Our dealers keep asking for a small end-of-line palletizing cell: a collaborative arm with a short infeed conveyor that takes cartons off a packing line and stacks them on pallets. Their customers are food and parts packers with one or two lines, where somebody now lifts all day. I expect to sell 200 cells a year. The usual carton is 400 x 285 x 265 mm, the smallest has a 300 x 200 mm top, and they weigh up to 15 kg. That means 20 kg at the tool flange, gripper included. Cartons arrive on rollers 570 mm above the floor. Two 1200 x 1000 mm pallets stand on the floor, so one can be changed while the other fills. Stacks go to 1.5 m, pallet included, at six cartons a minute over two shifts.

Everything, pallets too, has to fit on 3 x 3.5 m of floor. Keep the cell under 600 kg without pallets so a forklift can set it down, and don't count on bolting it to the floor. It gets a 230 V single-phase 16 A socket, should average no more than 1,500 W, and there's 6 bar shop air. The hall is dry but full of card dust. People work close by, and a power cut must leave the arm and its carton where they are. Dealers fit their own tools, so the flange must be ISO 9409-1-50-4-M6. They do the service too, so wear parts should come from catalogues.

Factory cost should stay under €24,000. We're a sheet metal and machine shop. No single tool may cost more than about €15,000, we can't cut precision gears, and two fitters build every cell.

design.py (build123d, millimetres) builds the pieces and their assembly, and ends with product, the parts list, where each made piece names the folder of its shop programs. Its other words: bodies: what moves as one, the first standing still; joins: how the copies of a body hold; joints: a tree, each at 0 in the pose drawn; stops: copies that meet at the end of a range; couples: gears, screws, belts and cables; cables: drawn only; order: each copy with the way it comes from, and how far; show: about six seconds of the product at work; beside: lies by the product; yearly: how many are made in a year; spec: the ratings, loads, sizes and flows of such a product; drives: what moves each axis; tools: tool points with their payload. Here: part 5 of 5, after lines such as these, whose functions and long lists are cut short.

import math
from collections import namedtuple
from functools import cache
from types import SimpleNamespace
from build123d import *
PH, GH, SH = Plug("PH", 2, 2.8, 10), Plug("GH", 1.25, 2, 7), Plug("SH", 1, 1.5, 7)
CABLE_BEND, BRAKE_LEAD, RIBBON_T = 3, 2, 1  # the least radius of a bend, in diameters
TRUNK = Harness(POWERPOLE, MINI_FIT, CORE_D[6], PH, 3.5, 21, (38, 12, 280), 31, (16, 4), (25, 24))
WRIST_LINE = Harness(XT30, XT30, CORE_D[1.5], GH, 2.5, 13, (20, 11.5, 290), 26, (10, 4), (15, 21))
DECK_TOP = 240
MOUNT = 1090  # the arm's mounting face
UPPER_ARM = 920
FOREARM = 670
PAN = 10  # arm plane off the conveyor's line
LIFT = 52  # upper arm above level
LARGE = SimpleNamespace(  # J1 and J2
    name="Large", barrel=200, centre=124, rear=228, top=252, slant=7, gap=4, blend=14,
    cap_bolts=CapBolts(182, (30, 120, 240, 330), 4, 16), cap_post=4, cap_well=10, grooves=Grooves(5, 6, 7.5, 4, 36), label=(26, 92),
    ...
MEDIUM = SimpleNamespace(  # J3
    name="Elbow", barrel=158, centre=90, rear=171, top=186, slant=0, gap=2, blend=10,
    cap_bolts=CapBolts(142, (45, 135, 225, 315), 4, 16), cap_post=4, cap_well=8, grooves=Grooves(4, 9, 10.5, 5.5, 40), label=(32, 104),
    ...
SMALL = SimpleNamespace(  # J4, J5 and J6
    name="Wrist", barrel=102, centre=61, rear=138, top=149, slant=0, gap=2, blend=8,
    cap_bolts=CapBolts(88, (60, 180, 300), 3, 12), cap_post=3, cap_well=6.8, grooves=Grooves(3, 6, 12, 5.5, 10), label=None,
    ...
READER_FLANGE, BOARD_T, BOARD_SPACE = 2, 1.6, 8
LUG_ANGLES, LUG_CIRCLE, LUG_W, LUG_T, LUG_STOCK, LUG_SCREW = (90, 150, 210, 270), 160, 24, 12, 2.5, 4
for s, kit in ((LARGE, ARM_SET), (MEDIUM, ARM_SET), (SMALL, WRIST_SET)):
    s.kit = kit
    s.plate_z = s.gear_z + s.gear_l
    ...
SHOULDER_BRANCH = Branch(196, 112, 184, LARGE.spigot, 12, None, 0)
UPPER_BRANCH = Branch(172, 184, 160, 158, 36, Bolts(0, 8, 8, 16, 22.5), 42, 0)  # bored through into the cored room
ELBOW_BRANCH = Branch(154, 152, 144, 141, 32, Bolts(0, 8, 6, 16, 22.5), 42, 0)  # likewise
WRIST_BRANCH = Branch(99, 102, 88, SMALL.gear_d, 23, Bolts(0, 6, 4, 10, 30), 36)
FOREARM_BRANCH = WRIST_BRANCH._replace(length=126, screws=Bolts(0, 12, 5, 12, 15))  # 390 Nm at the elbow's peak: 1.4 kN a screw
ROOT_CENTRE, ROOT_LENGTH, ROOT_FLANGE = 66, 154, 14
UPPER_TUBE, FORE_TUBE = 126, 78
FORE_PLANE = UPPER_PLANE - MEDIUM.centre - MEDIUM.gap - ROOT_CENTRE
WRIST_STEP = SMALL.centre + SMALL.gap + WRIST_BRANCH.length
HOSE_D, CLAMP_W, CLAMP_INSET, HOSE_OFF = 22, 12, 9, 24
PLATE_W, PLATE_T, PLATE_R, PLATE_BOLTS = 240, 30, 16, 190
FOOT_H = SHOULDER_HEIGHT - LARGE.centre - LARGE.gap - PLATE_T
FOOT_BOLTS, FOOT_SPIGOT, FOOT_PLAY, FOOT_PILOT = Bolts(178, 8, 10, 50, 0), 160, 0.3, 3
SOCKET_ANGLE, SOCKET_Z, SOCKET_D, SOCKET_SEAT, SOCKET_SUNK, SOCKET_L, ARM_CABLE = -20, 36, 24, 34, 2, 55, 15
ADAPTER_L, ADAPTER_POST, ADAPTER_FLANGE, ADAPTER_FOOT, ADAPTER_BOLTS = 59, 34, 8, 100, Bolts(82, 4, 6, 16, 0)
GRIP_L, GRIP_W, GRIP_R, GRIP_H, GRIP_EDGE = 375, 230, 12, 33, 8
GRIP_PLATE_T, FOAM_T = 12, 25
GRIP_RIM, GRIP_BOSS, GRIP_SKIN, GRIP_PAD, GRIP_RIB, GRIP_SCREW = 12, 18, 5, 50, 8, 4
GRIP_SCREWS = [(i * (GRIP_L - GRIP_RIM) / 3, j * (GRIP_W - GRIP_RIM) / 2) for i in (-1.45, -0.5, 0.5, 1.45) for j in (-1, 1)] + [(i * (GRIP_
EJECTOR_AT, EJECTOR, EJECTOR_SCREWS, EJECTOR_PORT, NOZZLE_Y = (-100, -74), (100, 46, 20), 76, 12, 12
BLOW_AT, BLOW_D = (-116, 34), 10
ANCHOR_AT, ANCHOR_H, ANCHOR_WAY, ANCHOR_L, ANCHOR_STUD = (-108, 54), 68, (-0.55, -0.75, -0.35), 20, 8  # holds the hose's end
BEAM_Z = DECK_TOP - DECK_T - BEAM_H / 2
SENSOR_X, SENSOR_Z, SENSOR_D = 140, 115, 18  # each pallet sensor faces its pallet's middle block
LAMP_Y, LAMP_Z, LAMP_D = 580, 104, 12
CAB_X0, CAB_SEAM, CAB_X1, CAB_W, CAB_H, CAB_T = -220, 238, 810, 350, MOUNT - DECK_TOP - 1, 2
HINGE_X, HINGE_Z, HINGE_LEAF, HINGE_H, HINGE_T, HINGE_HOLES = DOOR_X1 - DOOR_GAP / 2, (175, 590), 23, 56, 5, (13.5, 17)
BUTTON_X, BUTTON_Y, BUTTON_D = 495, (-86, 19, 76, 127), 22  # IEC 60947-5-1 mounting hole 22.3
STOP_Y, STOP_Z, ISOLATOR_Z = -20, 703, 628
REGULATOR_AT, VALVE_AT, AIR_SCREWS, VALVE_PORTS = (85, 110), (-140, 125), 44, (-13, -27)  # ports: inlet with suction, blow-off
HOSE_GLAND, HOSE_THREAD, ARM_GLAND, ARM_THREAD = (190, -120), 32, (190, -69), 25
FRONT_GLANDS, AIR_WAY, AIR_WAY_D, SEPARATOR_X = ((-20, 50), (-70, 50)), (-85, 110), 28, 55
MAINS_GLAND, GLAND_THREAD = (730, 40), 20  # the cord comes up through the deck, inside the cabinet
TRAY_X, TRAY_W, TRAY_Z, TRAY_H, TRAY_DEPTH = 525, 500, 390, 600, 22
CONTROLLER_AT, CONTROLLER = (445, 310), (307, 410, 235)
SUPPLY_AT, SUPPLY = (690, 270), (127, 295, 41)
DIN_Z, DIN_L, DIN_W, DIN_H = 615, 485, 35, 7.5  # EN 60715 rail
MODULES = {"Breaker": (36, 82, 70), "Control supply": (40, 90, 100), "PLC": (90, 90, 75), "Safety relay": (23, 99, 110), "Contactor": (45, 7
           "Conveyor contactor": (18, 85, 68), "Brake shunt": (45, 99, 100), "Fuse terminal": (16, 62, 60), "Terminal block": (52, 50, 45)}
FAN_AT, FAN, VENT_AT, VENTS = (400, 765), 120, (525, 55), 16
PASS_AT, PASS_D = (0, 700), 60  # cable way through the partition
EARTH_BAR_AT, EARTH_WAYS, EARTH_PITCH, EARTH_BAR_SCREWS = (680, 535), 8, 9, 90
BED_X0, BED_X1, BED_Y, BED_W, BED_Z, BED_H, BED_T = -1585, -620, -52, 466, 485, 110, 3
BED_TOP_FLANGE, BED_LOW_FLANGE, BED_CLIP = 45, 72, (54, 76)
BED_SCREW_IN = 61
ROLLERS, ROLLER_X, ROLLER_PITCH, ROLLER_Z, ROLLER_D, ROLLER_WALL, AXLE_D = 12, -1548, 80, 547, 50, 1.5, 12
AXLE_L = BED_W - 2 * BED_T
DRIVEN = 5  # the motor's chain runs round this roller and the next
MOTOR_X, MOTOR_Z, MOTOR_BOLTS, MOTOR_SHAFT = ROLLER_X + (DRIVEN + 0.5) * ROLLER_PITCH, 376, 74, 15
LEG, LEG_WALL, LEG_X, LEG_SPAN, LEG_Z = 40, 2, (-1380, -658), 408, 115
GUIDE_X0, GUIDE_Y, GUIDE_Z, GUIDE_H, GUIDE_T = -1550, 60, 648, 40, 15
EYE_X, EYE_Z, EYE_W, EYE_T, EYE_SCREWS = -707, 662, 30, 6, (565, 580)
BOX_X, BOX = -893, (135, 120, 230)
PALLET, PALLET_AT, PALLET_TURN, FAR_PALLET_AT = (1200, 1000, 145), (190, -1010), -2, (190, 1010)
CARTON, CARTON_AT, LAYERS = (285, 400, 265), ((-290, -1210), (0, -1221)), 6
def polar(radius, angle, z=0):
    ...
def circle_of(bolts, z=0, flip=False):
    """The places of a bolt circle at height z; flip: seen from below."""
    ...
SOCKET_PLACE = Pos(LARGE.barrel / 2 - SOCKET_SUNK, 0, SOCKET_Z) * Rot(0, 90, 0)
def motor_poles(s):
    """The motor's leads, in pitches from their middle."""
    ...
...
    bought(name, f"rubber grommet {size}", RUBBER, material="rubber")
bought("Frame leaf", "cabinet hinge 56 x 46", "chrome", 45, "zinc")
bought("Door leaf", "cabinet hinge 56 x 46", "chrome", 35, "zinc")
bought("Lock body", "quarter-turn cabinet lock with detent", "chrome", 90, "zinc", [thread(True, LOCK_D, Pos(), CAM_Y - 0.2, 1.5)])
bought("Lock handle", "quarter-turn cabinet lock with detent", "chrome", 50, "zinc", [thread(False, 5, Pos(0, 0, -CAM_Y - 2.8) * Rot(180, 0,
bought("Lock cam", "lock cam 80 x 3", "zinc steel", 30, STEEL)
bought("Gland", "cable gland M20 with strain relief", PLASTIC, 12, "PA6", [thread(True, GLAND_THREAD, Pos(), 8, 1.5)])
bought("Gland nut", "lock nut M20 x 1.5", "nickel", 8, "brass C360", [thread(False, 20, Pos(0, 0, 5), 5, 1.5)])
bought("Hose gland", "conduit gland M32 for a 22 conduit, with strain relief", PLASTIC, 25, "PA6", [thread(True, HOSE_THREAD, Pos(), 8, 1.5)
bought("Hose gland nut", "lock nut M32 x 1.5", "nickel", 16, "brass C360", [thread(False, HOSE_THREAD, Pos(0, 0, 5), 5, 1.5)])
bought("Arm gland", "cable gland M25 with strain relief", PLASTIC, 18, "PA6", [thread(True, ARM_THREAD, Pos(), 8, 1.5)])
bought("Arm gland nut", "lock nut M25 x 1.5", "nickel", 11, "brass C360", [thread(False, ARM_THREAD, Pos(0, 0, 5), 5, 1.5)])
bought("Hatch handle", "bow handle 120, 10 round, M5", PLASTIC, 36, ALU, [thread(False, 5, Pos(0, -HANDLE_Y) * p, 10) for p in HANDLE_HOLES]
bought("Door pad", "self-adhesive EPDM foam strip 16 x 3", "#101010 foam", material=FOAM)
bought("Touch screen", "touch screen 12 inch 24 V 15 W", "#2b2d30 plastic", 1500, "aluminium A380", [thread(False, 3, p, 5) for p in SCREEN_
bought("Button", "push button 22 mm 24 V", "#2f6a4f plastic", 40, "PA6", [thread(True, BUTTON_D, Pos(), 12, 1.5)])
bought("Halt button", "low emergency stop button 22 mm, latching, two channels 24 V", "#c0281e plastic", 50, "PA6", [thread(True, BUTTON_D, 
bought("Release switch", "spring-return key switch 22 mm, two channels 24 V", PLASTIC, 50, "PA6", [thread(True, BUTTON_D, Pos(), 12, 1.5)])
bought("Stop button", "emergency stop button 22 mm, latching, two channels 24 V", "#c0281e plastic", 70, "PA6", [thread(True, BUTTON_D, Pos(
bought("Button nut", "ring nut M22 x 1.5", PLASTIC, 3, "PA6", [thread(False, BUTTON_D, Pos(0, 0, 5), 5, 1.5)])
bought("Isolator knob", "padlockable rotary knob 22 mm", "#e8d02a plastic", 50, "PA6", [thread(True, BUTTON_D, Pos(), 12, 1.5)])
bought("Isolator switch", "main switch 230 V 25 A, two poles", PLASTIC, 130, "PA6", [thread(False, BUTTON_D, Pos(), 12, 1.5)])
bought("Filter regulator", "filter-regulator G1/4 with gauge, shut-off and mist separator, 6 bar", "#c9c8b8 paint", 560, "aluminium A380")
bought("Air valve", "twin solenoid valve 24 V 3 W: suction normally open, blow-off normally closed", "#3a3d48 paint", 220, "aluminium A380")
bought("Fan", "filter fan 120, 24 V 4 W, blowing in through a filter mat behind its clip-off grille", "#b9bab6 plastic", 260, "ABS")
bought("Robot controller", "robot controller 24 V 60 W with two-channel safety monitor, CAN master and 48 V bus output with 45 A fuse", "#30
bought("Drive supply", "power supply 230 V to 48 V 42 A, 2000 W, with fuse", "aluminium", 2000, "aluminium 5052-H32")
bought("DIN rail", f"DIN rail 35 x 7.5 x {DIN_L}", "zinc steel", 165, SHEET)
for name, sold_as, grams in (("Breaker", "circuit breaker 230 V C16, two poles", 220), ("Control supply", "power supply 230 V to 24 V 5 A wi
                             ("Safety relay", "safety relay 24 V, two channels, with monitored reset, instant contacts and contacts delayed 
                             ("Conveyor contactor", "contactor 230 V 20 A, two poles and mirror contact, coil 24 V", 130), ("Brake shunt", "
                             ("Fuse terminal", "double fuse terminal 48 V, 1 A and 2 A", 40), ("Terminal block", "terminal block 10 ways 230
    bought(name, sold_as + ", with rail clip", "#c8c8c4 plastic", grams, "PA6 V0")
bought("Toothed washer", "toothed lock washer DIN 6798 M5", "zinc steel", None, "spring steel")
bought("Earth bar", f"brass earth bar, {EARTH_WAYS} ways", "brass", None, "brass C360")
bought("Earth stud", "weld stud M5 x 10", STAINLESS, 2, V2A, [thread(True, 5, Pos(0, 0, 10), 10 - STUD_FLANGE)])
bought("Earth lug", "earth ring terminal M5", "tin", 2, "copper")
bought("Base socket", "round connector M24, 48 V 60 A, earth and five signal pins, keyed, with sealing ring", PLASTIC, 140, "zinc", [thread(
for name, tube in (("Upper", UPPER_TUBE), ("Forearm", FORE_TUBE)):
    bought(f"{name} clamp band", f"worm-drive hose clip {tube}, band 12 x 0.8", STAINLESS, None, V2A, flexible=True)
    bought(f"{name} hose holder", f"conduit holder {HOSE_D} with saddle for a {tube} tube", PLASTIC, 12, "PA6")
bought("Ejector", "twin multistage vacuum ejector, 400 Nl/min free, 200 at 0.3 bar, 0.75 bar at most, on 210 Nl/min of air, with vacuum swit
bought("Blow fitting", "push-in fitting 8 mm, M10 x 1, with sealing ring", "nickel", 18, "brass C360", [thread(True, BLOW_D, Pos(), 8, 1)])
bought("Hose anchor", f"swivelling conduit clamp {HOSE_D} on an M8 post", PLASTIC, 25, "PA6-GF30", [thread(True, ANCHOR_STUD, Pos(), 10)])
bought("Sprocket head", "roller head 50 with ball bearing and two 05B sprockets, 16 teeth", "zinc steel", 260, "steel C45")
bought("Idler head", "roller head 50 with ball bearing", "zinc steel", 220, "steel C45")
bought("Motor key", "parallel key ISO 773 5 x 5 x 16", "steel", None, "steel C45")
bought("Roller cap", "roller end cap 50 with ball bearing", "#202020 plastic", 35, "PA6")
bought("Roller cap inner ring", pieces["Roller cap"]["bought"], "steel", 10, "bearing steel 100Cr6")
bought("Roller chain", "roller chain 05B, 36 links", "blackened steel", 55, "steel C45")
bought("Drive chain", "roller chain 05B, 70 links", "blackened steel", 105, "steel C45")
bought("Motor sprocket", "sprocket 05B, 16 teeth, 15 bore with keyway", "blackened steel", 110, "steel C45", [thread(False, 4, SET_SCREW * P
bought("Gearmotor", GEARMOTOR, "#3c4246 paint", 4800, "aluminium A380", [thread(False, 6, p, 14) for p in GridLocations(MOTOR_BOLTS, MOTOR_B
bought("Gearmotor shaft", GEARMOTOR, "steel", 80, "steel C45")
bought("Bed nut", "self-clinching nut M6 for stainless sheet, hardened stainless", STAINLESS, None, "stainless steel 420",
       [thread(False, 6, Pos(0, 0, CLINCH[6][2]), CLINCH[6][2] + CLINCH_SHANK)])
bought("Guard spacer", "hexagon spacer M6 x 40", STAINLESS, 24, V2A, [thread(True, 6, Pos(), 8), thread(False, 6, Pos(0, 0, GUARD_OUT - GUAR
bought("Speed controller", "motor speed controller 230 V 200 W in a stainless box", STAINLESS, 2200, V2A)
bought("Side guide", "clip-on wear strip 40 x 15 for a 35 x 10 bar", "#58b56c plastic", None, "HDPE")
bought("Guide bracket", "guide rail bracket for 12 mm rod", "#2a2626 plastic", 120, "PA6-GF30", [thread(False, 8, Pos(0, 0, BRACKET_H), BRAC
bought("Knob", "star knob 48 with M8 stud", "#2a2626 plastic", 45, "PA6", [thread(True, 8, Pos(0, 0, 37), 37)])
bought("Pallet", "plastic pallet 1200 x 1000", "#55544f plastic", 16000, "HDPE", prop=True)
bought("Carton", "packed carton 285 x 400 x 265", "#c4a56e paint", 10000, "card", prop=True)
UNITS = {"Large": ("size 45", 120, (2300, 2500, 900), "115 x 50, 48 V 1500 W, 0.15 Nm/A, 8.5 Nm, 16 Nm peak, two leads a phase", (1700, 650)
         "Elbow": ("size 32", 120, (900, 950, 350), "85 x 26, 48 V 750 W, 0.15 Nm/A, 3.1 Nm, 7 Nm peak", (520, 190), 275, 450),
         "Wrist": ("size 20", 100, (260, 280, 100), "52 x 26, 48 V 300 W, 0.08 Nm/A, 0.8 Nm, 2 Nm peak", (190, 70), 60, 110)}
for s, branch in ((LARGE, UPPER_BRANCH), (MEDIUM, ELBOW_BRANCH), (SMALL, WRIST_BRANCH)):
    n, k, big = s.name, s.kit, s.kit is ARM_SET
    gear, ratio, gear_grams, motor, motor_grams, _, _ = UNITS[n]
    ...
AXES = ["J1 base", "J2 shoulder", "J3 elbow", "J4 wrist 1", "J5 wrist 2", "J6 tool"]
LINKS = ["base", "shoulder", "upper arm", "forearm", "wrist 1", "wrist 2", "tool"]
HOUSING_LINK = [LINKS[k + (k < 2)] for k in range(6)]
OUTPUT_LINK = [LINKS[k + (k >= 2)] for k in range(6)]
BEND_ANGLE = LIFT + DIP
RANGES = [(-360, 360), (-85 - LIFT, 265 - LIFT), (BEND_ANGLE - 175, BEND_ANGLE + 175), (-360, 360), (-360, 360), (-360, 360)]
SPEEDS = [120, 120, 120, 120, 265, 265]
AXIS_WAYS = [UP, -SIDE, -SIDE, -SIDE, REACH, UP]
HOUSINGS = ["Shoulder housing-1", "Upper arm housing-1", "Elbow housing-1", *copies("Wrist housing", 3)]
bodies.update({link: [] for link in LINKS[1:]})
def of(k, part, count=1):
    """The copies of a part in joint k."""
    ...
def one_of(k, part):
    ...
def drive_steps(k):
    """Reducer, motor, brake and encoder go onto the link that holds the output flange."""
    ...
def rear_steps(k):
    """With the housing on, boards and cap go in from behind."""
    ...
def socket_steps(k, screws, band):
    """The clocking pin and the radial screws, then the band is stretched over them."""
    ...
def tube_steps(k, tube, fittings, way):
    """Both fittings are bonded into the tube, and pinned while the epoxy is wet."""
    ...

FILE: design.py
for k, s in enumerate(SIZES):
    p = lambda part: one_of(k, part)
    rotor, at = f"J{k + 1} rotor", list(HOUSING[k].position)
    _, ratio, _, _, _, rated, peak = UNITS[s.name]
    cooling = [p("heat plate"), p("thermal pad"), *of(k, "lug screw", len(LUG_ANGLES)), *of(k, "logic screw", 3)] if s is LARGE else of(k, "upper standoff", 3)
    bodies[HOUSING_LINK[k]] += [HOUSINGS[k], *map(p, ("circular spline", "bearing plate", "retainer", "plate dowel", "motor case", "stator", "wave spring", "brake", "encoder reader", "tube outer ring", "logic board", "power board", "grommet", "cap", "cap gasket")),
                                *of(k, "outer ring", 2), *of(k, "spline screw", s.spline.count), *of(k, "mount screw", s.mount.count), *of(k, "board screw", len(power_screws(s))), *cooling,
                                *of(k, "lead grommet", s.leads), *of(k, "cap screw", len(s.cap_bolts.angles)), *[c for part in ("retainer screw", "brake screw", "lower standoff") for c in of(k, part, 3)]]
    bodies[OUTPUT_LINK[k]] += [*map(p, ("output flange", "cable tube", "shaft seal", "flexspline", "tube inner ring", "output ring", "output ring screw", "seam seal", "slide ring")),
                               *of(k, "output screw", s.out.count), *(of(k, "output dowel") if k < 3 else [])]
    bodies[rotor] = [*map(p, ("rotor shaft", "rotor", "wave generator", "brake disc", "motor ring", "motor ring screw")), *of(k, "inner ring", 2)]
    joints += [{"name": AXES[k], "type": "hinge", "on": LINKS[k], "moves": LINKS[k + 1], "at": at, "axis": list(AXIS_WAYS[k]), "range": list(RANGES[k])},
               {"name": rotor, "type": "hinge", "on": HOUSING_LINK[k], "moves": rotor, "at": at, "axis": list(AXIS_WAYS[k])}]
    couples.append({"follows": rotor, "drive": AXES[k], "ratio": ratio if k < 2 else -ratio, "between": [p("wave generator"), p("flexspline")], "unit": True})
    drives.append({"joint": AXES[k], "by": [p("stator"), p("rotor")], "rated": rated, "peak": peak, "speed": SPEEDS[k], "brake": True})
    join("glue", p("rotor shaft"), p("rotor"), p("wave generator"))
    join("press", p("rotor shaft"), *of(k, "inner ring", 2))
    join("glue", p("motor case"), p("stator"))
    join("glue", p("cable tube"), p("output flange"))
    join("press", p("cable tube"), p("tube inner ring"))
    join("glue", p("encoder reader"), p("tube outer ring"))
    join("press", p("shaft seal"), p("cable tube"))  # stretched on
    join("press", p("plate dowel"), p("bearing plate"))
    join("snap", p("grommet"), p("power board"))
    if k < 3:
        join("press", p("output dowel"), p("output flange"))
WRIST_SCREWS = [copies("Wrist radial screw", WRIST_BRANCH.screws.count, 1 + k * WRIST_BRANCH.screws.count) for k in range(3)]
ROOT_CAP_SCREWS = copies("Elbow cap screw", len(MEDIUM.cap_bolts.angles), len(MEDIUM.cap_bolts.angles) + 1)
bodies["upper arm"] += ["Shoulder fitting-1", "Upper arm tube-1", "Elbow fitting-1", "Large band-1", "Elbow band-1", *copies("Large radial screw", 8), *copies("Elbow radial screw", 8), *copies("Upper clamp band", 2), *copies("Upper hose holder", 2),
                        *copies("Tube pin", 4), *copies("Socket pin", 2)]
bodies["forearm"] += ["Forearm housing-1", "Elbow cap-2", "Elbow cap gasket-2", *ROOT_CAP_SCREWS, "Forearm fitting-1", "Wrist fitting-1", "Forearm tube-1", *copies("Wrist band", 2), *WRIST_SCREWS[0],
                      *copies("Forearm radial screw", FOREARM_BRANCH.screws.count), *copies("Forearm clamp band", 2), *copies("Forearm hose holder", 2), *copies("Tube pin", 4, 5), *copies("Socket pin", 2, 3)]
bodies["wrist 1"] += ["Wrist band-3", "Socket pin-5", *WRIST_SCREWS[1]]
bodies["wrist 2"] += ["Wrist band-4", "Socket pin-6", *WRIST_SCREWS[2]]
bodies["tool"] += ["Adapter-1", "Tool dowel-1", *copies("Adapter screw", 8), "Gripper body-1", "Gripper gasket-1", "Gripper plate-1", *copies("Gripper screw", len(GRIP_SCREWS)), "Foam pad-1", "Ejector-1", "Ejector seal-1", *copies("Ejector screw", 2), "Blow fitting-1", "Hose anchor-1"]
join("glue", "Upper arm tube-1", "Shoulder fitting-1", "Elbow fitting-1")
join("glue", "Forearm tube-1", "Forearm fitting-1", "Wrist fitting-1")
for k, fitting in enumerate(("Shoulder fitting-1", "Elbow fitting-1", "Forearm fitting-1", "Wrist fitting-1")):
    join("press", fitting, f"Socket pin-{k + 1}", *copies("Tube pin", 2, 2 * k + 1))
for k in (1, 2):
    join("press", f"Wrist output flange-{k}", f"Socket pin-{k + 4}")
join("press", "Arm plate-1", "Foot dowel-1", "Arm plate dowel-1")
for band, housing in zip(["Large band-1", "Elbow band-1", *copies("Wrist band", 4)], [*HOUSINGS[1:3], "Forearm housing-1", *HOUSINGS[3:]]):
    join("press", band, housing)  # stretched on
join("clamp", "Upper arm tube-1", *copies("Upper clamp band", 2))
join("clamp", "Forearm tube-1", *copies("Forearm clamp band", 2))
join("press", "Tool dowel-1", "Adapter-1")
join("glue", "Foam pad-1", "Gripper plate-1")

# ---------------------------------------------------------------- frame, cabinet and conveyor (MAG welds; TIG on sheet and stainless)
for beam, feet, end in (("Near beam-1", (1, 3), 1), ("Far beam-1", (2, 4), 2)):
    join("weld", beam, "Socket beam-1", *copies("Cross beam", 3), "Deck-1", f"Beam end-{end}", *[f"Foot plate-{k}" for k in feet])
join("weld", "Column pad-1", "Deck-1", *copies("Cross beam", 2))
join("weld", "Deck-1", "Socket beam-1")
for k in (1, 2):
    join("weld", f"Rail-{k}", f"Rail end-{k}", f"Nut bar-{k}", f"Foot plate-{k + 4}")
join("weld", "Column tube-1", "Column base-1", "Column head-1", *copies("Gusset", 4))
join("weld", "Column base-1", *copies("Gusset", 4))
join("press", "Column base-1", *copies("Column dowel", 2))
join("weld", "Cover wrap-1", "Near cover side-1", "Far cover side-1")
join("weld", "Cabinet wrap-1", "Door frame-1", "Cabinet back-1", "Partition-1")
join("weld", "Cabinet back-1", "Backplate-1", "Partition-1")
join("weld", "Partition-1", "Door frame-1", "Door stop-1")
join("glue", "Door stop-1", "Door pad-1")
for k, sheet in enumerate(("Backplate-1", "Door-1", "Long stretcher-2")):
    join("weld", sheet, f"Earth stud-{k + 1}")
DIN_COPIES = [f"{name}-{DIN_ROW[:k + 1].count(name)}" for k, name in enumerate(DIN_ROW)]
join("clamp", "DIN rail-1", *DIN_COPIES)
CLINCHED = {sheet: copies("Clinch nut", 4, 1 + 4 * k) for k, sheet in enumerate(("Cover wrap-1", "Cabinet back-1", "Door frame-1", "Door-1", "Far cover side-1"))} | {"Backplate-1": copies("Backplate nut", len(UNIT_HOLES + DIN_HOLES))}
BED_NUTS = {"Near channel-1": NUT_HOLES[-1], "Far channel-1": NUT_HOLES[1], "Cradle-1": GUARD_HOLES(0), "Chain cover-1": COVER_NUT_HOLES}
for k, (sheet, holes) in enumerate(BED_NUTS.items()):
    CLINCHED[sheet] = copies("Bed nut", len(holes), 1 + sum(map(len, list(BED_NUTS.values())[:k])))
for sheet, nuts in CLINCHED.items():
    join("press", sheet, *nuts)
for k in range(4):
    join("weld", f"Leg-{k + 1}", f"Leg plug-{k + 1}", f"Bed tie-{k // 2 + 1}", f"Long stretcher-{k % 2 + 1}", *(["Cross stretcher-1"] if k < 2 else copies("Cross stretcher", 2, 2)))
join("weld", "Link bar-1", "Cross stretcher-3")
join("weld", "End stop-1", "Nip strip-1")
join("rests", "Pallet-1", *copies("Carton", 2))

bodies["door"] = ["Door-1", *CLINCHED["Door-1"], *copies("Door leaf", 2), *copies("Hinge screw", 4, 5), "Lock body-1", "Gland nut-1", "Earth stud-2", "Toothed washer-2", "Earth lug-2", "Earth nut-2"]
bodies["latch"] = ["Lock handle-1", "Lock cam-1", "Cam screw-1"]
bodies["conveyor motor"] = ["Gearmotor shaft-1", "Motor key-1", "Motor sprocket-1", "Set screw-1"]
joints += [{"name": "door", "type": "hinge", "on": "base", "moves": "door", "at": list((HINGES[0] * Pos(0, 0, HINGE_T)).position), "axis": [0, 0, 1], "range": [0, 180], "after": {"latch": 90}, "holds_by": "hand"},
           {"name": "latch", "type": "hinge", "on": "door", "moves": "latch", "at": list(LOCK.position), "axis": [0, -1, 0], "range": [0, 90], "holds_by": ["Lock body-1", "Lock handle-1"]},
           {"name": "conveyor", "type": "hinge", "on": "base", "moves": "conveyor motor", "at": list(MOTOR.position), "axis": [0, 1, 0]}]
drives.append({"joint": "conveyor", "by": ["Gearmotor-1", "Gearmotor shaft-1"], "rated": 10, "peak": 20, "speed": 570})
for k in range(ROLLERS):
    name, head = f"roller {k + 1}", f"Sprocket head-{k}" if k else "Idler head-1"
    bodies[name] = [f"Roller tube-{k + 1}", head, f"Roller cap-{k + 1}"]
    join("press", *bodies[name])  # the plastic cap's plug is ribbed
    joints.append({"name": name, "type": "hinge", "on": "base", "moves": name, "at": list(ROLLER_AT[k].position), "axis": [0, 1, 0]})
for k in (*range(DRIVEN, 0, -1), *range(DRIVEN + 1, ROLLERS)):
    by = k + 1 if k < DRIVEN else k - 1
    from_motor = {"drive": "conveyor", "between": [f"Sprocket head-{k}", "Motor sprocket-1"], "belt": "Drive chain-1"}
    couples.append({"follows": f"roller {k + 1}", **(from_motor if k in (DRIVEN, DRIVEN + 1) else
                    {"drive": f"roller {by + 1}", "between": [f"Sprocket head-{k}", f"Sprocket head-{by}"], "belt": f"Roller chain-{LOOPS.index(min(k, by)) + 1}"})})

# ---------------------------------------------------------------- order of assembly
clinched = lambda sheet, way: [first(sheet), put(CLINCHED[sheet], way, 20)]
nutted = lambda sheet: [first(sheet), *[put(nut, -axis_of(hole), 10) for nut, hole in zip(CLINCHED[sheet], BED_NUTS[sheet])]]
earthed = lambda k, travel: [put(f"{name}-{k}", axis_of(EARTH_STUDS[k - 1]), travel) for name in ("Earth stud", "Toothed washer", "Earth lug", "Earth nut")]
z_of = [axis_of(h) for h in HOUSING]
frame_steps = [first("Socket beam-1"), put(["Near beam-1", "Far beam-1"], X), put(copies("Cross beam", 3), UP, 200), put(copies("Beam end", 2), X), put(copies("Foot plate", 4), -UP), put("Deck-1", UP), put("Column pad-1", -UP, 200)]
column_steps = [first("Column base-1"), put("Column tube-1", UP), put(copies("Gusset", 4), UP, 900), put("Column head-1", UP)]
cover_steps = [*clinched("Cover wrap-1", X), put("Near cover side-1", -Y), *group("far cover side", clinched("Far cover side-1", -Y), Y, 60), put(["Arm gland-1", "Hose gland-1"], UP), put(["Arm gland nut-1", "Hose gland nut-1"], -UP),
               put(copies("Gland", 2), -X), put(copies("Gland nut", 2, 2), X), opened("Air grommet-1"), put(["Filter regulator-1", "Air valve-1"], -X), put(copies("Air unit screw", 4), -X)]
rail_steps = [first("DIN rail-1"), *[put(c, X, DIN_L) for c in DIN_COPIES]]
door_steps = [*clinched("Door-1", Y), *earthed(2, 20), put(["Lock body-1", "Lock handle-1"], -Y), put("Gland nut-1", Y), put([*copies("Frame leaf", 2), *copies("Door leaf", 2)], -Y), put(copies("Hinge screw", 4, 5), -Y)]
cabinet_steps = [*clinched("Cabinet back-1", -Y), *group("backplate", clinched("Backplate-1", Y) + earthed(1, 20), -Y, 60), put("Cabinet wrap-1", -Y), put("Partition-1", -X), put("Door stop-1", -Y), *group("door frame", clinched("Door frame-1", Y), -Y, 60),
                 opened("Partition grommet-1"), along("Door pad-1", -Y * 5, X * 20, -Y * 60), put(["Robot controller-1", "Drive supply-1", "Earth bar-1"], -Y, 400), *group("rail with controls", rail_steps, -Y, 400), put(copies("Backplate screw", len(UNIT_HOLES + DIN_HOLES)), -Y, 400),
                 put("Touch screen-1", axis_of(SCREEN_PLACE)), *[along(c, -axis_of(SCREEN_PLACE) * 45, (-20, 0, -40), -Y * 400) for c in copies("Screen screw", 4)],
                 put([*copies("Button", 2), "Halt button-1", "Release switch-1"], UP), *[along(c, -UP * 75, -Y * 400) for c in copies("Button nut", 4)], put(["Stop button-1", "Isolator knob-1"], X, 70),
                 along(["Button nut-5", "Isolator switch-1"], -X * 70, -UP * 5, -Y * 400), put("Fan-1", Y), put(copies("Fan screw", 4), Y),
                 *group("door", door_steps, -Y, 60), put(copies("Hinge screw", 4), -Y), along("Lock cam-1", Y * 3.2, X * 30, Y * 20, -UP * 500), along("Cam screw-1", Y * 20, -UP * 500)]
skirt_steps = lambda name, start: [put(copies(name, 7, start), UP, 900), *[along(copies(name, 4, start + 7)[k::2], UP * 20, way * 100) for k, way in enumerate((-Y, Y))], along(copies(name, 3, start + 11), UP * 20, X * 100)]
hatch_steps = [first("Hatch-1"), put("Hatch handle-1", Y), put(copies("Handle screw", 2), -Y)]
foot_steps = [first("Arm plate-1"), put(["Foot dowel-1", "Arm plate dowel-1"], UP), put("Foot-1", UP), put(copies("Foot screw", FOOT_BOLTS.count), -UP), put("Base socket-1", axis_of(FOOT * SOCKET_PLACE))]
arm_steps = [*group("foot", foot_steps, UP, 60), put(copies("Arm screw", 4), UP, 100),
             *drive_steps(0), put(HOUSINGS[0], z_of[0], 260), *rear_steps(0), *drive_steps(1), put(HOUSINGS[1], z_of[1], 260), *rear_steps(1),
             *tube_steps(0, "Upper arm tube", ("Shoulder fitting", "Elbow fitting"), UPPER_WAY), *socket_steps(0, copies("Large radial screw", UPPER_BRANCH.screws.count), "Large band-1"),
             put(HOUSINGS[2], UPPER_WAY), *socket_steps(1, copies("Elbow radial screw", ELBOW_BRANCH.screws.count), "Elbow band-1"),
             *group("J3 drive", [first("Forearm housing-1"), *drive_steps(2)], -z_of[2], 200), *rear_steps(2),
             *tube_steps(1, "Forearm tube", ("Forearm fitting", "Wrist fitting"), FORE_WAY), *socket_steps(2, copies("Forearm radial screw", FOREARM_BRANCH.screws.count), "Wrist band-1"),
             put("Elbow cap gasket-2", -SIDE), put("Elbow cap-2", -SIDE), put(ROOT_CAP_SCREWS, -SIDE)]
for k, way in ((3, FORE_WAY), (4, -z_of[3]), (5, -z_of[4])):
    arm_steps += [put(HOUSINGS[k], way), *socket_steps(k, WRIST_SCREWS[k - 3], f"Wrist band-{k - 1}"), *group(f"J{k + 1} drive", drive_steps(k), -z_of[k], 160), *rear_steps(k)]
gripper_steps = [first("Gripper body-1"), put("Gripper gasket-1", -UP), put("Gripper plate-1", -UP), put(copies("Gripper screw", len(GRIP_SCREWS)), -UP), put("Foam pad-1", -UP),
                 put("Ejector seal-1", UP), put(["Ejector-1", "Blow fitting-1"], UP), put(copies("Ejector screw", 2), UP), put("Hose anchor-1", UP)]
stand_steps = [first(copies("Bed tie", 2)), put(copies("Leg", 4), -UP), put(copies("Leg plug", 4), -UP), put("Cross stretcher-3", -UP, 200), put("Link bar-1", -UP, 20), put(copies("Cross stretcher", 2), -UP), put(copies("Long stretcher", 2), -UP), *earthed(3, 20)]
roller_steps = [first(copies("Roller tube", ROLLERS)), put(["Idler head-1", *copies("Sprocket head", ROLLERS - 1)], -Y), put([*copies("Roller cap", ROLLERS), *copies("Roller cap inner ring", ROLLERS)], Y), put(copies("Axle", ROLLERS), Y, AXLE_L + 10)]

bed_steps = [*nutted("Far channel-1"), *group("rollers", roller_steps, -Y, 100), put(copies("Axle screw", ROLLERS, ROLLERS + 1), Y), *group("chain cover", nutted("Chain cover-1"), -Y, 100),
             {"put": copies("Roller chain", len(LOOPS)), "in_place": "wound"},  # each chain is laid round open and closed by its link
             *group("near channel", nutted("Near channel-1"), -Y, 100), put(copies("Axle screw", ROLLERS), -Y), *group("cradle", nutted("Cradle-1"), -UP, 60), put("Speed controller-1", -UP),
             along(copies("Hanger screw", 4), -UP * 20, -X * 300), put(copies("Hanger screw", 2, 5), -UP, 260),
             along(["Gearmotor-1", "Gearmotor shaft-1"], Y * 40, -X * 200), put(copies("Motor screw", 4), -Y), put("Motor key-1", X, 20), put("Motor sprocket-1", -Y), put("Set screw-1", X, 100), {"put": ["Drive chain-1"], "in_place": "wound"},
             put(copies("Guard spacer", 2), -Y), put("Chain guard-1", -Y), put(copies("Guard screw", 2), -Y), put("Fence-1", UP), put(copies("Fence screw", 4), UP), *group("end stop", [first("End stop-1"), put("Nip strip-1", -X)], X, 60),
             put(copies("Stop screw", 2), -Y), put(copies("Stop screw", 2, 3), Y), put("Eye bracket-1", -Y), put([*copies("Eye screw", 2), "Pick sensor-1"], -Y),
             put(copies("Guide bracket", 2), UP), put(copies("Bracket screw", 4), UP), put(copies("Guide rod", 2), Y, 170), put(copies("Knob", 2), UP), put("Guide bar-1", -Y), put(copies("Guide screw", 2), -Y), put("Side guide-1", -X, BED_X1 - GUIDE_X0 + 10), put(copies("Strip screw", 2), -Y)]
conveyor_steps = [*stand_steps, *group("conveyor feet", [first(copies("Conveyor foot", 4)), put(copies("Lock nut", 4, 7), UP)], -UP, 60), *group("roller bed", bed_steps, UP, 300), *[along(copies("Tie screw", 8)[k::2], -UP * 25, way * 150) for k, way in enumerate((-Y, Y))]]
order = [*frame_steps, put("Pallet sensor-1", Y), put("Pallet sensor-2", -Y), put(copies("Pallet lamp", 2), -X), opened("Deck grommet-1"), put("Gland-3", UP),
         *[step for k, way in ((1, -Y), (2, Y)) for step in group(f"rail {k}", [first(f"Rail-{k}"), put(f"Rail end-{k}", way), put(f"Nut bar-{k}", -way, 430), put(f"Foot plate-{k + 4}", -UP)], way, 320)], put(copies("Rail screw", 4), UP),
         *group("base feet", [first(copies("Base foot", 6) + copies("Foot sole", 6)), put(copies("Lock nut", 6), UP, 80)], -UP, 70),
         *group("column", column_steps, UP, 60), put(copies("Column dowel", 2), UP, 900), put(copies("Column screw", 8), UP, 900), *group("cabinet", cabinet_steps, UP, 900), *group("column cover", cover_steps, UP, 900), *skirt_steps("Toothed washer", 4), *skirt_steps("Cabinet screw", 1),
         *group("hatch", hatch_steps, Y, 60), put(copies("Hatch screw", 4), Y),
         *arm_steps, *group("adapter", [first("Adapter-1"), put("Tool dowel-1", UP)], -UP, 40), put(copies("Adapter screw", 4), -UP, 80), *group("gripper", gripper_steps, -UP, 40),
         *[along(c, UP * 22, p.position * 6) for c, p in zip(copies("Adapter screw", 4, 5), circle_of(ADAPTER_BOLTS))],
         *[step for name, at in (("Upper", UPPER_CLAMPS), ("Forearm", FORE_CLAMPS)) for step in (put(copies(f"{name} hose holder", 2), Plane(at[0]).x_dir), opened(*copies(f"{name} clamp band", 2)))],
         *group("conveyor", conveyor_steps, -X, 300), put(copies("Link screw", 2), UP), put("Pallet-1", -Y, 300), put("Pallet-2", Y, 300), put(copies("Carton", 2), UP, 100)]

# ---------------------------------------------------------------- cables and air lines
# Rails:  230 V 16 A    cord > main switch > breaker > drive supply and control supply; breaker > both conveyor contactors > speed controller
#         48 V 42 A     drive supply > both contactors > robot controller (45 A fuse, brake shunt) > base socket > J1 > J2 > J3 in 6 mm2; > 15 A fuse on J3's board > J4 > J5 > J6 in 1.5 mm2
#         SAFE 48 V     drive supply > 2 A fuse > second pole of both contactors > signal cable > all brakes, and the 12 V of all gate drivers
#         LOGIC 48 V    drive supply > 1 A fuse > signal cable > the 5 V of all logic boards and encoders, which stay on through a stop
#         24 V 5 A      control supply > terminal block > PLC, safety relay, touch screen, fan, robot controller
# Earth:  cord > earth bar > studs on backplate and door, both supplies, robot controller (on to the arm by a core of its cable), speed controller (on to the motor, and to a stud on the stand);
#         toothed washers bond cabinet and cover to the deck.
# Joint motors: the MOSFET bridge of the joint's power board, by the motor plug. A phase carries, at rated torque standing still and at the peak for a second:
#         J1 and J2 56 and 78 A, in two 6 mm2 leads on two 50 A contacts; J3 20 and 33 A, in 2.5 mm2 on a 50 A contact; wrists 10 and 18 A, in 1.5 mm2 on a contact for 15 and 30 A.
# Rated torque and top speed don't come together: the controller holds the whole arm to the supply's 2000 W, and a joint whose bridge's thermistor passes 90 C to less.
# Brakes: a low-side switch on the power board, pulsed down to 24 V, by the brake lead. Encoders: the logic board, by the encoder lead; a ribbon joins it to the power board; CAN runs in the signal cable.
# Emergency stop: each channel of the safety relay runs through the halt button on top, the stop button on the end face, a bridged pair of terminals for the stop of the feeding line, and the controller's safety monitor.
# The relay drops the conveyor's contactors at once and signals the controller, which stops the arm by its motors and sets the brakes. After 1 s it drops the arm's contactors too. It reads all four mirror contacts.
# A second pair of the monitor's contacts lies in the line to the coils of the arm's contactors, and opens at once if an axis doesn't slow or passes its limits.
# Without SAFE the brakes fall in and no MOSFET can switch. Nothing feeds SAFE past the contactors. Only the far green button resets the relay.
# Release switch: a key, on two inputs of the safety monitor. While it is held the arm can be pushed by hand at 250 mm/s at most; a brake lifts only once its motor carries the weight, and either stop ends it.
# Conveyor motor: the speed controller. Start button, lamps, valve and vacuum switch: the PLC. Fan: the terminal block.
BLUE, RED, ORANGE, VIOLET, EARTH, WIRE_GREY = "#2f62b8 plastic", "#b8302a plastic", "#d9772b plastic", "#5a3f8f plastic", "#9fbf30 plastic", "grey plastic"


def point(body, frame, at, way):
    plane = Plane(frame)
    return [body, list(plane.from_local_coords(at)), list((plane.from_local_coords(way) - plane.origin).normalized())]


def cable(diameter, finish, points):
    cables.append({"d": diameter, "finish": finish, "through": points})


def corners(body, frame, *spots):
    return [(body, (frame * Pos(spot)).position) for spot in spots]


def lead(diameter, finish, path):
    """A cable that runs straight between corners and takes each at its least radius."""
    radius, ways = CABLE_BEND * diameter, [(b - a).normalized() for (_, a), (_, b) in zip(path, path[1:])]
    points = [(*path[0], ways[0])]
    for (body, at), into, out in zip(path[1:], ways, ways[1:]):
        half = math.radians(into.get_angle(out)) / 2
        leg, inward = radius * math.tan(half), (out - into) * radius * (1 / math.cos(half) - 1) / max((out - into).length, 1e-9)
        points += [(body, at - into * leg, into), (body, at + inward, into + out), (body, at + out * leg, out)] if half > 0.2 else [(body, at, into + out)]
    points.append((*path[-1], ways[-1]))
    cable(diameter, finish, [point(body, Pos(), at, way) for (body, at, way), before in zip(points, [None, *points]) if not before or (at - before[1]).length > diameter / 4])


def from_plug(k, name, pole, reach):
    """A lead's place on its contact, and its first corner, reach beyond the plug."""
    s, (plug, place) = SIZES[k], sockets(SIZES[k])[name]
    return corners(HOUSING_LINK[k], HOUSING[k] * Pos(0, 0, s.power_z + BOARD_T) * place, *[(x, pole * plug.pitch, plug.height) for x in (plug.crimp - plug.length, reach)])


def down_lane(k, name, pole, diameter, z):
    """From a plug at the power board's rim, down beside the motor to z."""
    s, (plug, place) = SIZES[k], sockets(SIZES[k])[name]
    pin, (body, corner) = from_plug(k, name, pole, lane(s, diameter, pole * plug.pitch * (name == "motor")) - place.position.length)
    return [pin, (body, corner), (body, corner - z_of[k] * (z_of[k].dot(corner - HOUSING[k].position) - z))]


LINES = [("", 0.5, ORANGE), ("", -0.5, "black plastic"), (" signal", 0, VIOLET)]  # plus, minus and the signal cable: plug, pole, colour


def line_d(harness, n):
    return harness.signal if n == 2 else harness.core


def down_tube(k, n, z):
    """From the power board, through its grommet and down the cable tube to z."""
    s, (kind, pole, _) = SIZES[k], LINES[n]
    at, top = bundle(s)[n], s.power_z + BOARD_T
    return (from_plug(k, "tube" + kind, pole, s.in_tube.lead_out[n // 2]) + corners(HOUSING_LINK[k], HOUSING[k], at + UP * (top + s.in_tube.rise[n // 2]), at + UP * (s.power_z - 8))
            + corners(OUTPUT_LINK[k], HOUSING[k], at + UP * s.gear_z, at + UP * z))


def to_branch(k, n):
    """From the power board to the branch's axis; the three lines lie one above another."""
    s, (kind, pole, _) = SIZES[k], LINES[n]
    return down_lane(k, "branch" + kind, pole, line_d(s.in_branch, n), s.centre + (n - 1) * 1.5 * s.in_branch.core)


for n, (_, _, finish) in enumerate(LINES):
    trunk, wrist = line_d(TRUNK, n), line_d(WRIST_LINE, n)
    in_foot = down_tube(0, n, SOCKET_Z - FOOT_H - LARGE.gap + (n - 1) * TRUNK.core)
    lead(trunk, finish, in_foot + [("base", in_foot[-1][1] + polar(LARGE.barrel / 2, SOCKET_ANGLE))])
    lead(trunk, finish, to_branch(0, n)[:2] + down_tube(1, n, lane(LARGE, trunk) - SHOULDER_BRANCH.length - LARGE.gap - n // 2 * 2 * trunk)[::-1])
    lead(trunk, finish, to_branch(1, n) + to_branch(2, n)[::-1])
    lead(wrist, finish, down_tube(2, n, (n - 1) * 1.5 * WRIST_LINE.core - ROOT_CENTRE - MEDIUM.gap) + to_branch(3, n)[::-1])
    for k in (3, 4):
        lead(wrist, finish, down_tube(k, n, -SMALL.gap - 10) + to_branch(k + 1, n)[::-1])
for k, s in enumerate(SIZES):
    inside, kit, logic = lambda *spots: corners(HOUSING_LINK[k], HOUSING[k], *spots), s.kit, s.logic_z + BOARD_T + SH.height
    for pole, hole in zip(motor_poles(s), lead_holes(s)):
        ends = [(hole * Pos(0, 0, radius - s.case_d / 2)).position for radius in (lane(s, s.lead_d), s.stator_d / 2 - 4)]
        lead(s.lead_d, "black rubber", down_lane(k, "motor", pole, s.lead_d, 0)[:2] + inside(*ends))
    lead(BRAKE_LEAD, WIRE_GREY, down_lane(k, "brake", 0, BRAKE_LEAD, 0)[:2] + inside(*[polar(radius, s.brake_angle, s.brake_z + 9) for radius in (lane(s, BRAKE_LEAD), kit.brake_d / 2)]))
    angle, bend, pins = kit.plug_angles["encoder"], CABLE_BEND * BRAKE_LEAD, kit.logic_d / 2 - SH.length
    lead(BRAKE_LEAD, WIRE_GREY, inside(*[polar(r, angle, logic - drop) for r, drop in ((pins, 0), (kit.logic_d / 2 + bend, 0), (kit.logic_d / 2 + bend, 2 * bend), (kit.dome_d / 2, 2 * bend))]))
    lead(RIBBON_T, WIRE_GREY, down_lane(k, "link", 0, RIBBON_T, logic) + inside(polar(pins, kit.plug_angles["link"], logic)))

# The hose carries two air tubes and the vacuum switch's lead to the gripper; its bow behind the wrist is the slack for J4 to J6.
HOSE_TOP, HOSE_END = DECK_TOP + CAB_H, ANCHOR * ANCHOR_EYE
held = lambda body, frame, tube: point(body, frame, (tube / 2 + HOSE_OFF, 0, 0), UP)
cable(HOSE_D, "black rubber", [
    point("base", Pos(*HOSE_GLAND), (0, 0, HOSE_TOP - 40), UP), point("base", Pos(*HOSE_GLAND), (0, 0, HOSE_TOP + 20), UP), point("base", Pos(), (176, -134, 1157), (-1, -1, 1.4)), point("base", Pos(), (140, -170, 1177), (-1, -1, 0)),
    point("base", Pos(), (40, -252, 1110), (-1, -1, -1)), point("shoulder", Pos(), (-88, -380, 1058), (-0.5, -1, 0.3)), point("upper arm", Pos(), (-50, -440, 1215), (0.25, 0, 1)), point("upper arm", Pos(), (0, -395, 1385), (0, 0.7, 1)), point("upper arm", Pos(), (-53, -267, 1502), (-0.65, 0.65, 0.5)),
    *[held("upper arm", f, UPPER_TUBE) for f in UPPER_CLAMPS], point("upper arm", Pos(), (-465, -85, 2105), (-0.4, 0.45, 0.8)), point("upper arm", Pos(), (-560, -20, 2180), (-1, 0.5, 0)), point("forearm", Pos(), (-675, 25, 2040), (-0.1, 0.1, -1)),
    *[held("forearm", f, FORE_TUBE) for f in FORE_CLAMPS], point("forearm", Pos(), (-725, 90, 1450), (0, 0.8, -0.35)), point("wrist 1", Pos(), (-795, 230, 1380), (-0.95, 0.2, -0.5)),
    point("wrist 2", Pos(), (-895, 160, 1330), (-0.25, -0.9, -0.15)), *[point("tool", HOSE_END, (0, 0, z), UP) for z in (-ANCHOR_L, ANCHOR_L / 2)]])
out_of_hose = lambda x, y, reach: corners("tool", HOSE_END, (x, y, 0), (x, y, reach))
lead(8, BLUE, out_of_hose(4.2, -2, 48) + corners("tool", GRIPPER, (-95, -40, 32), (-40, -108, 30), (22, -118, 22), (14, -62, 10), (-44, -62, 10)))
lead(8, BLUE, out_of_hose(-4.2, -2, 66) + corners("tool", GRIPPER, (-60, -42, 44), (25, -55, 45), (58, 0, 55), (10, 65, 60), (-65, 50, 58), (*BLOW_AT, 54), (*BLOW_AT, 8)))
lead(3, "black rubber", out_of_hose(0, 6, 30) + corners("tool", GRIPPER, (-120, -72, 52), (-120, -72, EJECTOR[2])))


def terminal(name, shift=0, depth=30, number=0):
    """The top terminals of a unit on the DIN rail, with a point above them; in the cabinet's coordinates."""
    x, y, z = TRAY_X + DIN_X[DIN_ROW.index(name) + number] + shift, TRAY_Y - depth, DIN_Z + MODULES[name][1] / 2
    return [(x, y, z), (x, y, DIN_Z + 90)]


def wire(diameter, finish, *spots):
    lead(diameter, finish, corners("base", DECK, *spots))


def bridge(diameter, finish, start, end, rise=0):
    """An arch between two sets of terminals."""
    wire(diameter, finish, start[0], *[Vector(p) + UP * rise for p in (start[1], end[1])], end[0])


CONTROLLER_TOP, SUPPLY_TOP = CONTROLLER_AT[1] + CONTROLLER[1] / 2, SUPPLY_AT[1] + SUPPLY[1] / 2
on_controller = lambda x, y=-30, rise=0: [(x, y, CONTROLLER_TOP), (x, y, DIN_Z + 90 + rise)]
on_supply = lambda x: [(x, TRAY_Y - 25, SUPPLY_TOP), (x, TRAY_Y - 25, SUPPLY_TOP + 30), (x, 15, 530), (x, 15, DIN_Z + 105)]
through_wall = lambda y, z: [(CAB_SEAM + x, y, PASS_AT[1] + z) for x in (40, -40)]
through_front = lambda at, y=0, z=0: [(CAB_X0 + x, at[0] + y, at[1] + z) for x in (40, -45)]
round_column = lambda z: [(130, -120, 560 + z), (0, -166, 330 + z), (-130, -130, 150 + z)]
SWITCH_BACK, CORD_X, CORD_Y = CAB_X1 - CAB_T - 55, *MAINS_GLAND
# The cord comes with the line: it lies under the middle of conveyor and base, 470 from the nearer pallet bay, and rises straight into its gland.
wire(10, "black rubber", (LEG_X[1], CORD_Y, 5 - DECK_TOP), *[(CORD_X, CORD_Y, z) for z in (5 - DECK_TOP, 0, 150)], (705, -30, 520), (705, -30, ISOLATOR_Z - 12), (SWITCH_BACK, -30, ISOLATOR_Z - 12))
on_bar = lambda k: [(EARTH_BAR_AT[0] + (k - (EARTH_WAYS - 1) / 2) * EARTH_PITCH, TRAY_Y - 6, EARTH_BAR_AT[1] - down) for down in (0, 30)]
on_lug = lambda k: [(Pos(0, 0, -DECK_TOP) * EARTH_SEATS[k] * Pos(0, -out, up)).position for out, up in ((14, 3), (40, 5))]
wire(3, EARTH, (CORD_X + 3, CORD_Y, 10), (CORD_X + 3, CORD_Y, 60), (780, 100, 130), (780, 100, 420), (730, 115, 485), *on_bar(5)[::-1])
wire(3, EARTH, *on_lug(0), (720, 142, 440), *on_bar(7)[::-1])
lead(3, EARTH, corners("door", DECK, *on_lug(1)) + corners("base", DECK, (765, -135, 440), (775, -110, 340), (785, -40, 400), (785, 80, 450), (735, 125, 495), *on_bar(6)[::-1]))
wire(3, EARTH, *on_bar(4), (690, 130, 470), *on_supply(735)[1::-1])
wire(3, EARTH, *on_bar(0), (625, 120, 505), (605, 95, 545), (580, 90, 545), (580, 90, CONTROLLER_TOP))
wire(3, EARTH, *on_bar(1), (640, 90, 500), (615, 20, 560), (560, 15, 690), *terminal("Control supply", 16, 55)[::-1])
wire(6, "black rubber", (SWITCH_BACK, -10, ISOLATOR_Z + 12), (SWITCH_BACK - 35, -10, ISOLATOR_Z + 12), (600, 0, 740), (390, 80, 740), *terminal("Breaker", -10)[::-1])
bridge(5, "black rubber", terminal("Breaker", 0, 42), terminal("Control supply", -8, 42), -15)
wire(6, "black rubber", *terminal("Breaker", 10, 20), (420, 100, 750), (640, 30, 750), *on_supply(690)[::-1])
bridge(6, "black rubber", terminal("Breaker", -3, 12), terminal("Conveyor contactor", -4, 15), 55)
bridge(3, "black rubber", terminal("Conveyor contactor", 0, 28), terminal("Conveyor contactor", 0, 28, 1), -30)
wire(7, ORANGE, *on_supply(650), *terminal("Contactor", -12, 45)[::-1])
bridge(7, ORANGE, terminal("Contactor", 0, 25), terminal("Contactor", 0, 25, 1), -20)
wire(7, ORANGE, *terminal("Contactor", -12, 50, 1), *on_controller(560)[::-1])
wire(7, "black plastic", *on_supply(636)[:2], (625, 30, 500), (615, 10, 570), (560, 10, 570), (560, 10, CONTROLLER_TOP))
wire(5, ORANGE, *terminal("Brake shunt"), *on_controller(580)[::-1])
wire(3, ORANGE, *on_supply(668), *terminal("Fuse terminal", 0, 36)[::-1])
wire(2.5, VIOLET, *terminal("Fuse terminal", 4, 24), *on_controller(520, rise=25)[::-1])  # LOGIC
bridge(2.5, VIOLET, terminal("Fuse terminal", -4, 24), terminal("Contactor", 12, 38), 15)  # SAFE
bridge(2.5, VIOLET, terminal("Contactor", 12, 54), terminal("Contactor", 12, 54, 1), -30)
wire(2.5, VIOLET, *terminal("Contactor", 12, 38, 1), *on_controller(505, rise=15)[::-1])
bridge(4, BLUE, terminal("Control supply", 10, 15), terminal("Terminal block", -24, 8), 35)
bridge(4, BLUE, terminal("Terminal block", -16, 8), terminal("PLC", 42, 8), 25)
bridge(4, BLUE, terminal("Terminal block", -8, 8), terminal("Safety relay", 0, 8), 15)
wire(4, BLUE, *terminal("Terminal block", 0, 20), *on_controller(540, -50)[::-1])
wire(4, BLUE, *terminal("Terminal block", 8, 20), (600, 130, 770), *[(FAN_AT[0] + 50, y, FAN_AT[1]) for y in (145, CAB_W / 2)])
SCREEN_BACK = lambda x, y: [(SCREEN_PLACE * Pos(x, y, z)).position for z in (-56, -36)]
wire(4, BLUE, *terminal("Terminal block", 16, 20), *SCREEN_BACK(20, 90))
wire(5, WIRE_GREY, *terminal("PLC", 34, 45), *SCREEN_BACK(-70, 60))
wire(5, WIRE_GREY, *terminal("PLC", 26, 45), *on_controller(470)[::-1])
START_Y, HALT_Y, RELEASE_Y, RESET_Y = BUTTON_Y
under_button = lambda y, side: [(BUTTON_X + 5 * side, y, CAB_H - down) for down in (45, 65)]
behind_stop = lambda y, side: [(CAB_X1 - back, y, STOP_Z + 5 * side) for back in (55, 80)]
for number, aside in enumerate((-4, 4)):
    wire(2.5, RED, *terminal("Safety relay", aside, 66), *under_button(HALT_Y + aside, -1)[::-1])
    wire(2.5, RED, *under_button(HALT_Y + aside, 1), (600, aside - 10, 730), *behind_stop(STOP_Y + aside, 1)[::-1])
    wire(2.5, RED, *behind_stop(STOP_Y + aside, -1), *terminal("Terminal block", 12 + aside, 28)[::-1])
    bridge(2.5, RED, terminal("Terminal block", aside - 12, 28), terminal("Safety relay", aside, 58), 40 + aside)
    wire(4, RED, *under_button(RELEASE_Y + aside, 0), *on_controller(496 + aside, -45)[::-1])
    bridge(3, RED, terminal("Safety relay", 0, 40 + 10 * number), terminal("Contactor", 15, 12, number), -10)  # coil and mirror contact
    bridge(3, RED, terminal("Safety relay", 7, 22 + 8 * number), terminal("Conveyor contactor", 4, 42, number), 8)
wire(4, RED, *terminal("Safety relay", -6, 74), *on_controller(487)[::-1])
for side, finish in ((-1, WIRE_GREY), (1, BLUE)):
    wire(2.5, finish, *under_button(START_Y, side), *terminal("PLC", 18, 30 - 4 * side)[::-1])
    wire(2.5, finish, *under_button(RESET_Y, side), *terminal("Safety relay", -6, 26 - 4 * side)[::-1])
WALL_Z = PASS_AT[1] + 14
wire(ARM_CABLE, "black rubber", (330, 0, CONTROLLER_TOP), (330, 0, WALL_Z), (170, 0, WALL_Z), (*ARM_GLAND, 760), (*ARM_GLAND, MOUNT + PLATE_T + SOCKET_Z - DECK_TOP),
     (Pos(0, 0, -DECK_TOP) * FOOT * SOCKET_PLACE * Pos(0, 0, SOCKET_L - 15)).position)
BOX_FACE = (BOX_X + BOX[0] / 2, BED_Y + BED_SCREW_IN - BED_W / 2 + 50)
to_box = lambda y, z: [(-420, y - 10, 6), (-560, y, 12), (-650, y - 30, 70), (BOX_FACE[0] + 40, BOX_FACE[1] + y, z), (BOX_FACE[0], BOX_FACE[1] + y, z)]
CONVEYOR_LINE = [(550, 60, 765), (340, 35, 735), *through_wall(12, -2), *round_column(0), *through_front(FRONT_GLANDS[0]), *to_box(20, 90)]
wire(8, "black rubber", *terminal("Conveyor contactor", 0, 15, 1), *CONVEYOR_LINE)
wire(3, EARTH, *on_bar(2), (650, 80, 495), (630, 22, 570), (620, 30, 745), *CONVEYOR_LINE)  # the line's earth core
wire(3, EARTH, (BOX_X - 40, BOX_FACE[1] + 45, BED_Z - BOX[2] - DECK_TOP), (BOX_X - 42, BOX_FACE[1] + 50, -10), (-990, 60, -60), (-1100, LEGS[1][1] - 5, -73), *on_lug(2)[::-1])
wire(7, "black rubber", *terminal("PLC", -10, 20), *through_wall(0, -2), *round_column(14), *through_front(FRONT_GLANDS[1]), *to_box(0, 110))
wire(7, "black rubber", (BOX_X - BOX[0] / 2, BOX_FACE[1] + 40, 160), (BOX_X - BOX[0] / 2 - 20, BOX_FACE[1] + 40, 160), (MOTOR_X + 110, -105, MOTOR_Z - DECK_TOP), (MOTOR_X + 88, -105, MOTOR_Z - DECK_TOP))

EYE_END = (EYE * Pos(0, 0, EYE_T + 40)).position - UP * DECK_TOP
wire(4, "black rubber", (BOX_FACE[0], BOX_FACE[1] - 30, 170), (BOX_FACE[0] + 25, BOX_FACE[1] - 35, 172), (-745, -275, 205), (-690, -320, 270), (-680, -355, 390), EYE_END - Y * 22, EYE_END)
wire(4, BLUE, *terminal("PLC", -18, 45), *through_wall(-14, -2), *round_column(36), *through_front(AIR_WAY, 6, 3), (-275, -115, 200), (-238, VALVE_AT[0], 200), (-238, VALVE_AT[0], VALVE_AT[1] + 48))
wire(3, "black rubber", *terminal("PLC", -24, 45), *through_wall(-8, -12), (185, -70, 730), (HOSE_GLAND[0], HOSE_GLAND[1] + 6, CAB_H - 70), (HOSE_GLAND[0], HOSE_GLAND[1] + 6, CAB_H - 35))
under_deck = lambda k: [*terminal("PLC", -30 - 4 * k, 45), (330, 30, 690), *[(268, 15 + 5 * k, z) for z in (640, 100)], *[(DECK_WAY[0] - 6 + 4 * k, 0, z) for z in (35, -175)], (150, 5 * k, -175)]
for k, side in enumerate((-1, 1)):
    sensor = (PALLET_SENSORS[k] * Pos(0, 0, 22)).position - UP * DECK_TOP
    wire(3, "black rubber", *under_deck(k), (SENSOR_X - 25, side * 120, -150), sensor - Y * side * 25, sensor)
    lamp = (LAMPS[k] * Pos(0, 0, -20)).position - UP * DECK_TOP
    wire(3, "black rubber", *under_deck(k + 2), (-280, side * 4, -175), (-400, side * 4, BEAM_Z - DECK_TOP), (-470, side * 4, BEAM_Z - DECK_TOP), (-485, side * 60, -110), (-495, side * LAMP_Y, lamp.Z), lamp)
# Air, 6 bar: shop line > filter-regulator > twin valve > two tubes in the hose > ejector and blow-off fitting. The arm lifts only once the vacuum switch reads 0.3 bar.
REGULATOR_X, REGULATOR_Z, VALVE_X, VALVE_Z = CAB_X0 - 26, REGULATOR_AT[1] + 2, CAB_X0 - 22, VALVE_AT[1] + VALVE_PORTS[0]
wire(8, "#d8dde0 plastic", (-300, 310, 5), (-430, 250, 5), (-370, 110, 8), (-290, 210, 30), (REGULATOR_X, 175, REGULATOR_Z), (REGULATOR_X, REGULATOR_AT[0] + 15, REGULATOR_Z))
wire(8, BLUE, (REGULATOR_X, REGULATOR_AT[0] - SEPARATOR_X - 10, REGULATOR_Z), (REGULATOR_X, -8, REGULATOR_Z), (VALVE_X - 40, -60, VALVE_Z - 22), (VALVE_X, -108, VALVE_Z), (VALVE_X, VALVE_AT[0] + 8, VALVE_Z))
for k, port in enumerate(VALVE_PORTS):
    z, y, way = VALVE_AT[1] + port, HOSE_GLAND[1] - 2, (AIR_WAY[0] - 2, AIR_WAY[1] + 4.2 - 8.4 * k)
    wire(8, BLUE, (VALVE_X, VALVE_AT[0] - 8, z), (VALVE_X, VALVE_AT[0] - 38, z), (-305, VALVE_AT[0] - 38, z), (-305, *way), (CAB_X0 + 40, *way), *round_column(72 - 12 * k)[::-1],
         *[(HOSE_GLAND[0] - 4.2 + 8.4 * k, y, CAB_H - down) for down in (90, 35)])


def over(point, turn=0):
    """Joint moves that bring the gripper, level and turned by turn, to a point."""
    radial_reach = math.sqrt(point[0] ** 2 + point[1] ** 2 - (FORE_PLANE + WRIST_STEP) ** 2)
    pan = (math.degrees(math.atan2(point[1], point[0]) - math.atan2(FORE_PLANE + WRIST_STEP, radial_reach)) - (180 - PAN) + 180) % 360 - 180
    out, up = radial_reach - WRIST_STEP, point[2] + HAND.Z - TOOL_POINT.Z - SHOULDER.Z
    bend = math.degrees(math.acos((out ** 2 + up ** 2 - UPPER_ARM ** 2 - FOREARM ** 2) / (2 * UPPER_ARM * FOREARM)))
    lift = math.degrees(math.atan2(up, out) + math.atan2(FOREARM * math.sin(math.radians(bend)), UPPER_ARM + FOREARM * math.cos(math.radians(bend))))
    return dict(zip(AXES, (round(v, 1) for v in (pan, lift - LIFT, BEND_ANGLE - bend, LIFT - lift + bend - BEND_ANGLE, 0, turn - pan))))


TOOL_POINT = (GRIP_PLATE * Pos(0, 0, -FOAM_T)).position
PICK = (BED_X1 - CARTON[1] / 2, (BED_Y - BED_W / 2 + BED_TOP_FLANGE + GUIDE_Y) / 2, ROLLER_Z + ROLLER_D / 2 + CARTON[2])
DROP, STACK_TOP = (0, -710, PALLET[2] + CARTON[2]), PALLET[2] + LAYERS * CARTON[2]  # a place in the inner row
show = [{"move": {"conveyor": 900}, "seconds": 0.8, "steady": True}, {"move": over(PICK), "seconds": 0.8}, {"move": {**over((PICK[0] - 150, -250, 1200), 75), "J5 wrist 2": 12}, "seconds": 0.8},
        {"move": over((DROP[0], DROP[1], 900), 90), "seconds": 1.4}, {"move": over(DROP, 90), "seconds": 0.8}, {"move": over((DROP[0], DROP[1], 900), 90), "seconds": 0.6},
        {"move": over((*PALLET_AT, STACK_TOP), 90), "seconds": 1.2}, {"move": dict.fromkeys(AXES, 0), "seconds": 1.4}]

product = {
    "name": "Cobot palletizing cell", "yearly": 200, "pieces": pieces, "bodies": bodies, "joins": joins, "joints": joints, "couples": couples, "drives": drives, "cables": cables, "order": order,
    "stops": [{"joint": "door", "at": 180, "between": ["Door leaf-1", "Frame leaf-1"]}],
    "tools": [{"on": "Foam pad-1", "at": list(TOOL_POINT), "payload_kg": 15}],  # 20 kg at the flange, less the 5 kg gripper
    "show": show, "beside": copies("Pallet", 2),
    "spec": {"grams": 530000, "volts": 230, "watts": 1500, "mates": [["Tool flange-1", "PCD 50"]],
             "flows": [{"of": "air", "bar": 0.75, "in": list((GRIPPER * Pos(0, 0, -(GRIP_BOSS + GRIP_H) / 2)).position), "bore": 5,
                        "out": list((GRIPPER * Pos(*EJECTOR_AT) * Pos(5 - EJECTOR[0] / 2, NOZZLE_Y, EJECTOR[2] / 2)).position)}]},  # suction from the chamber to the ejector's silencer; the 0.75 bar is below the room's pressure
}
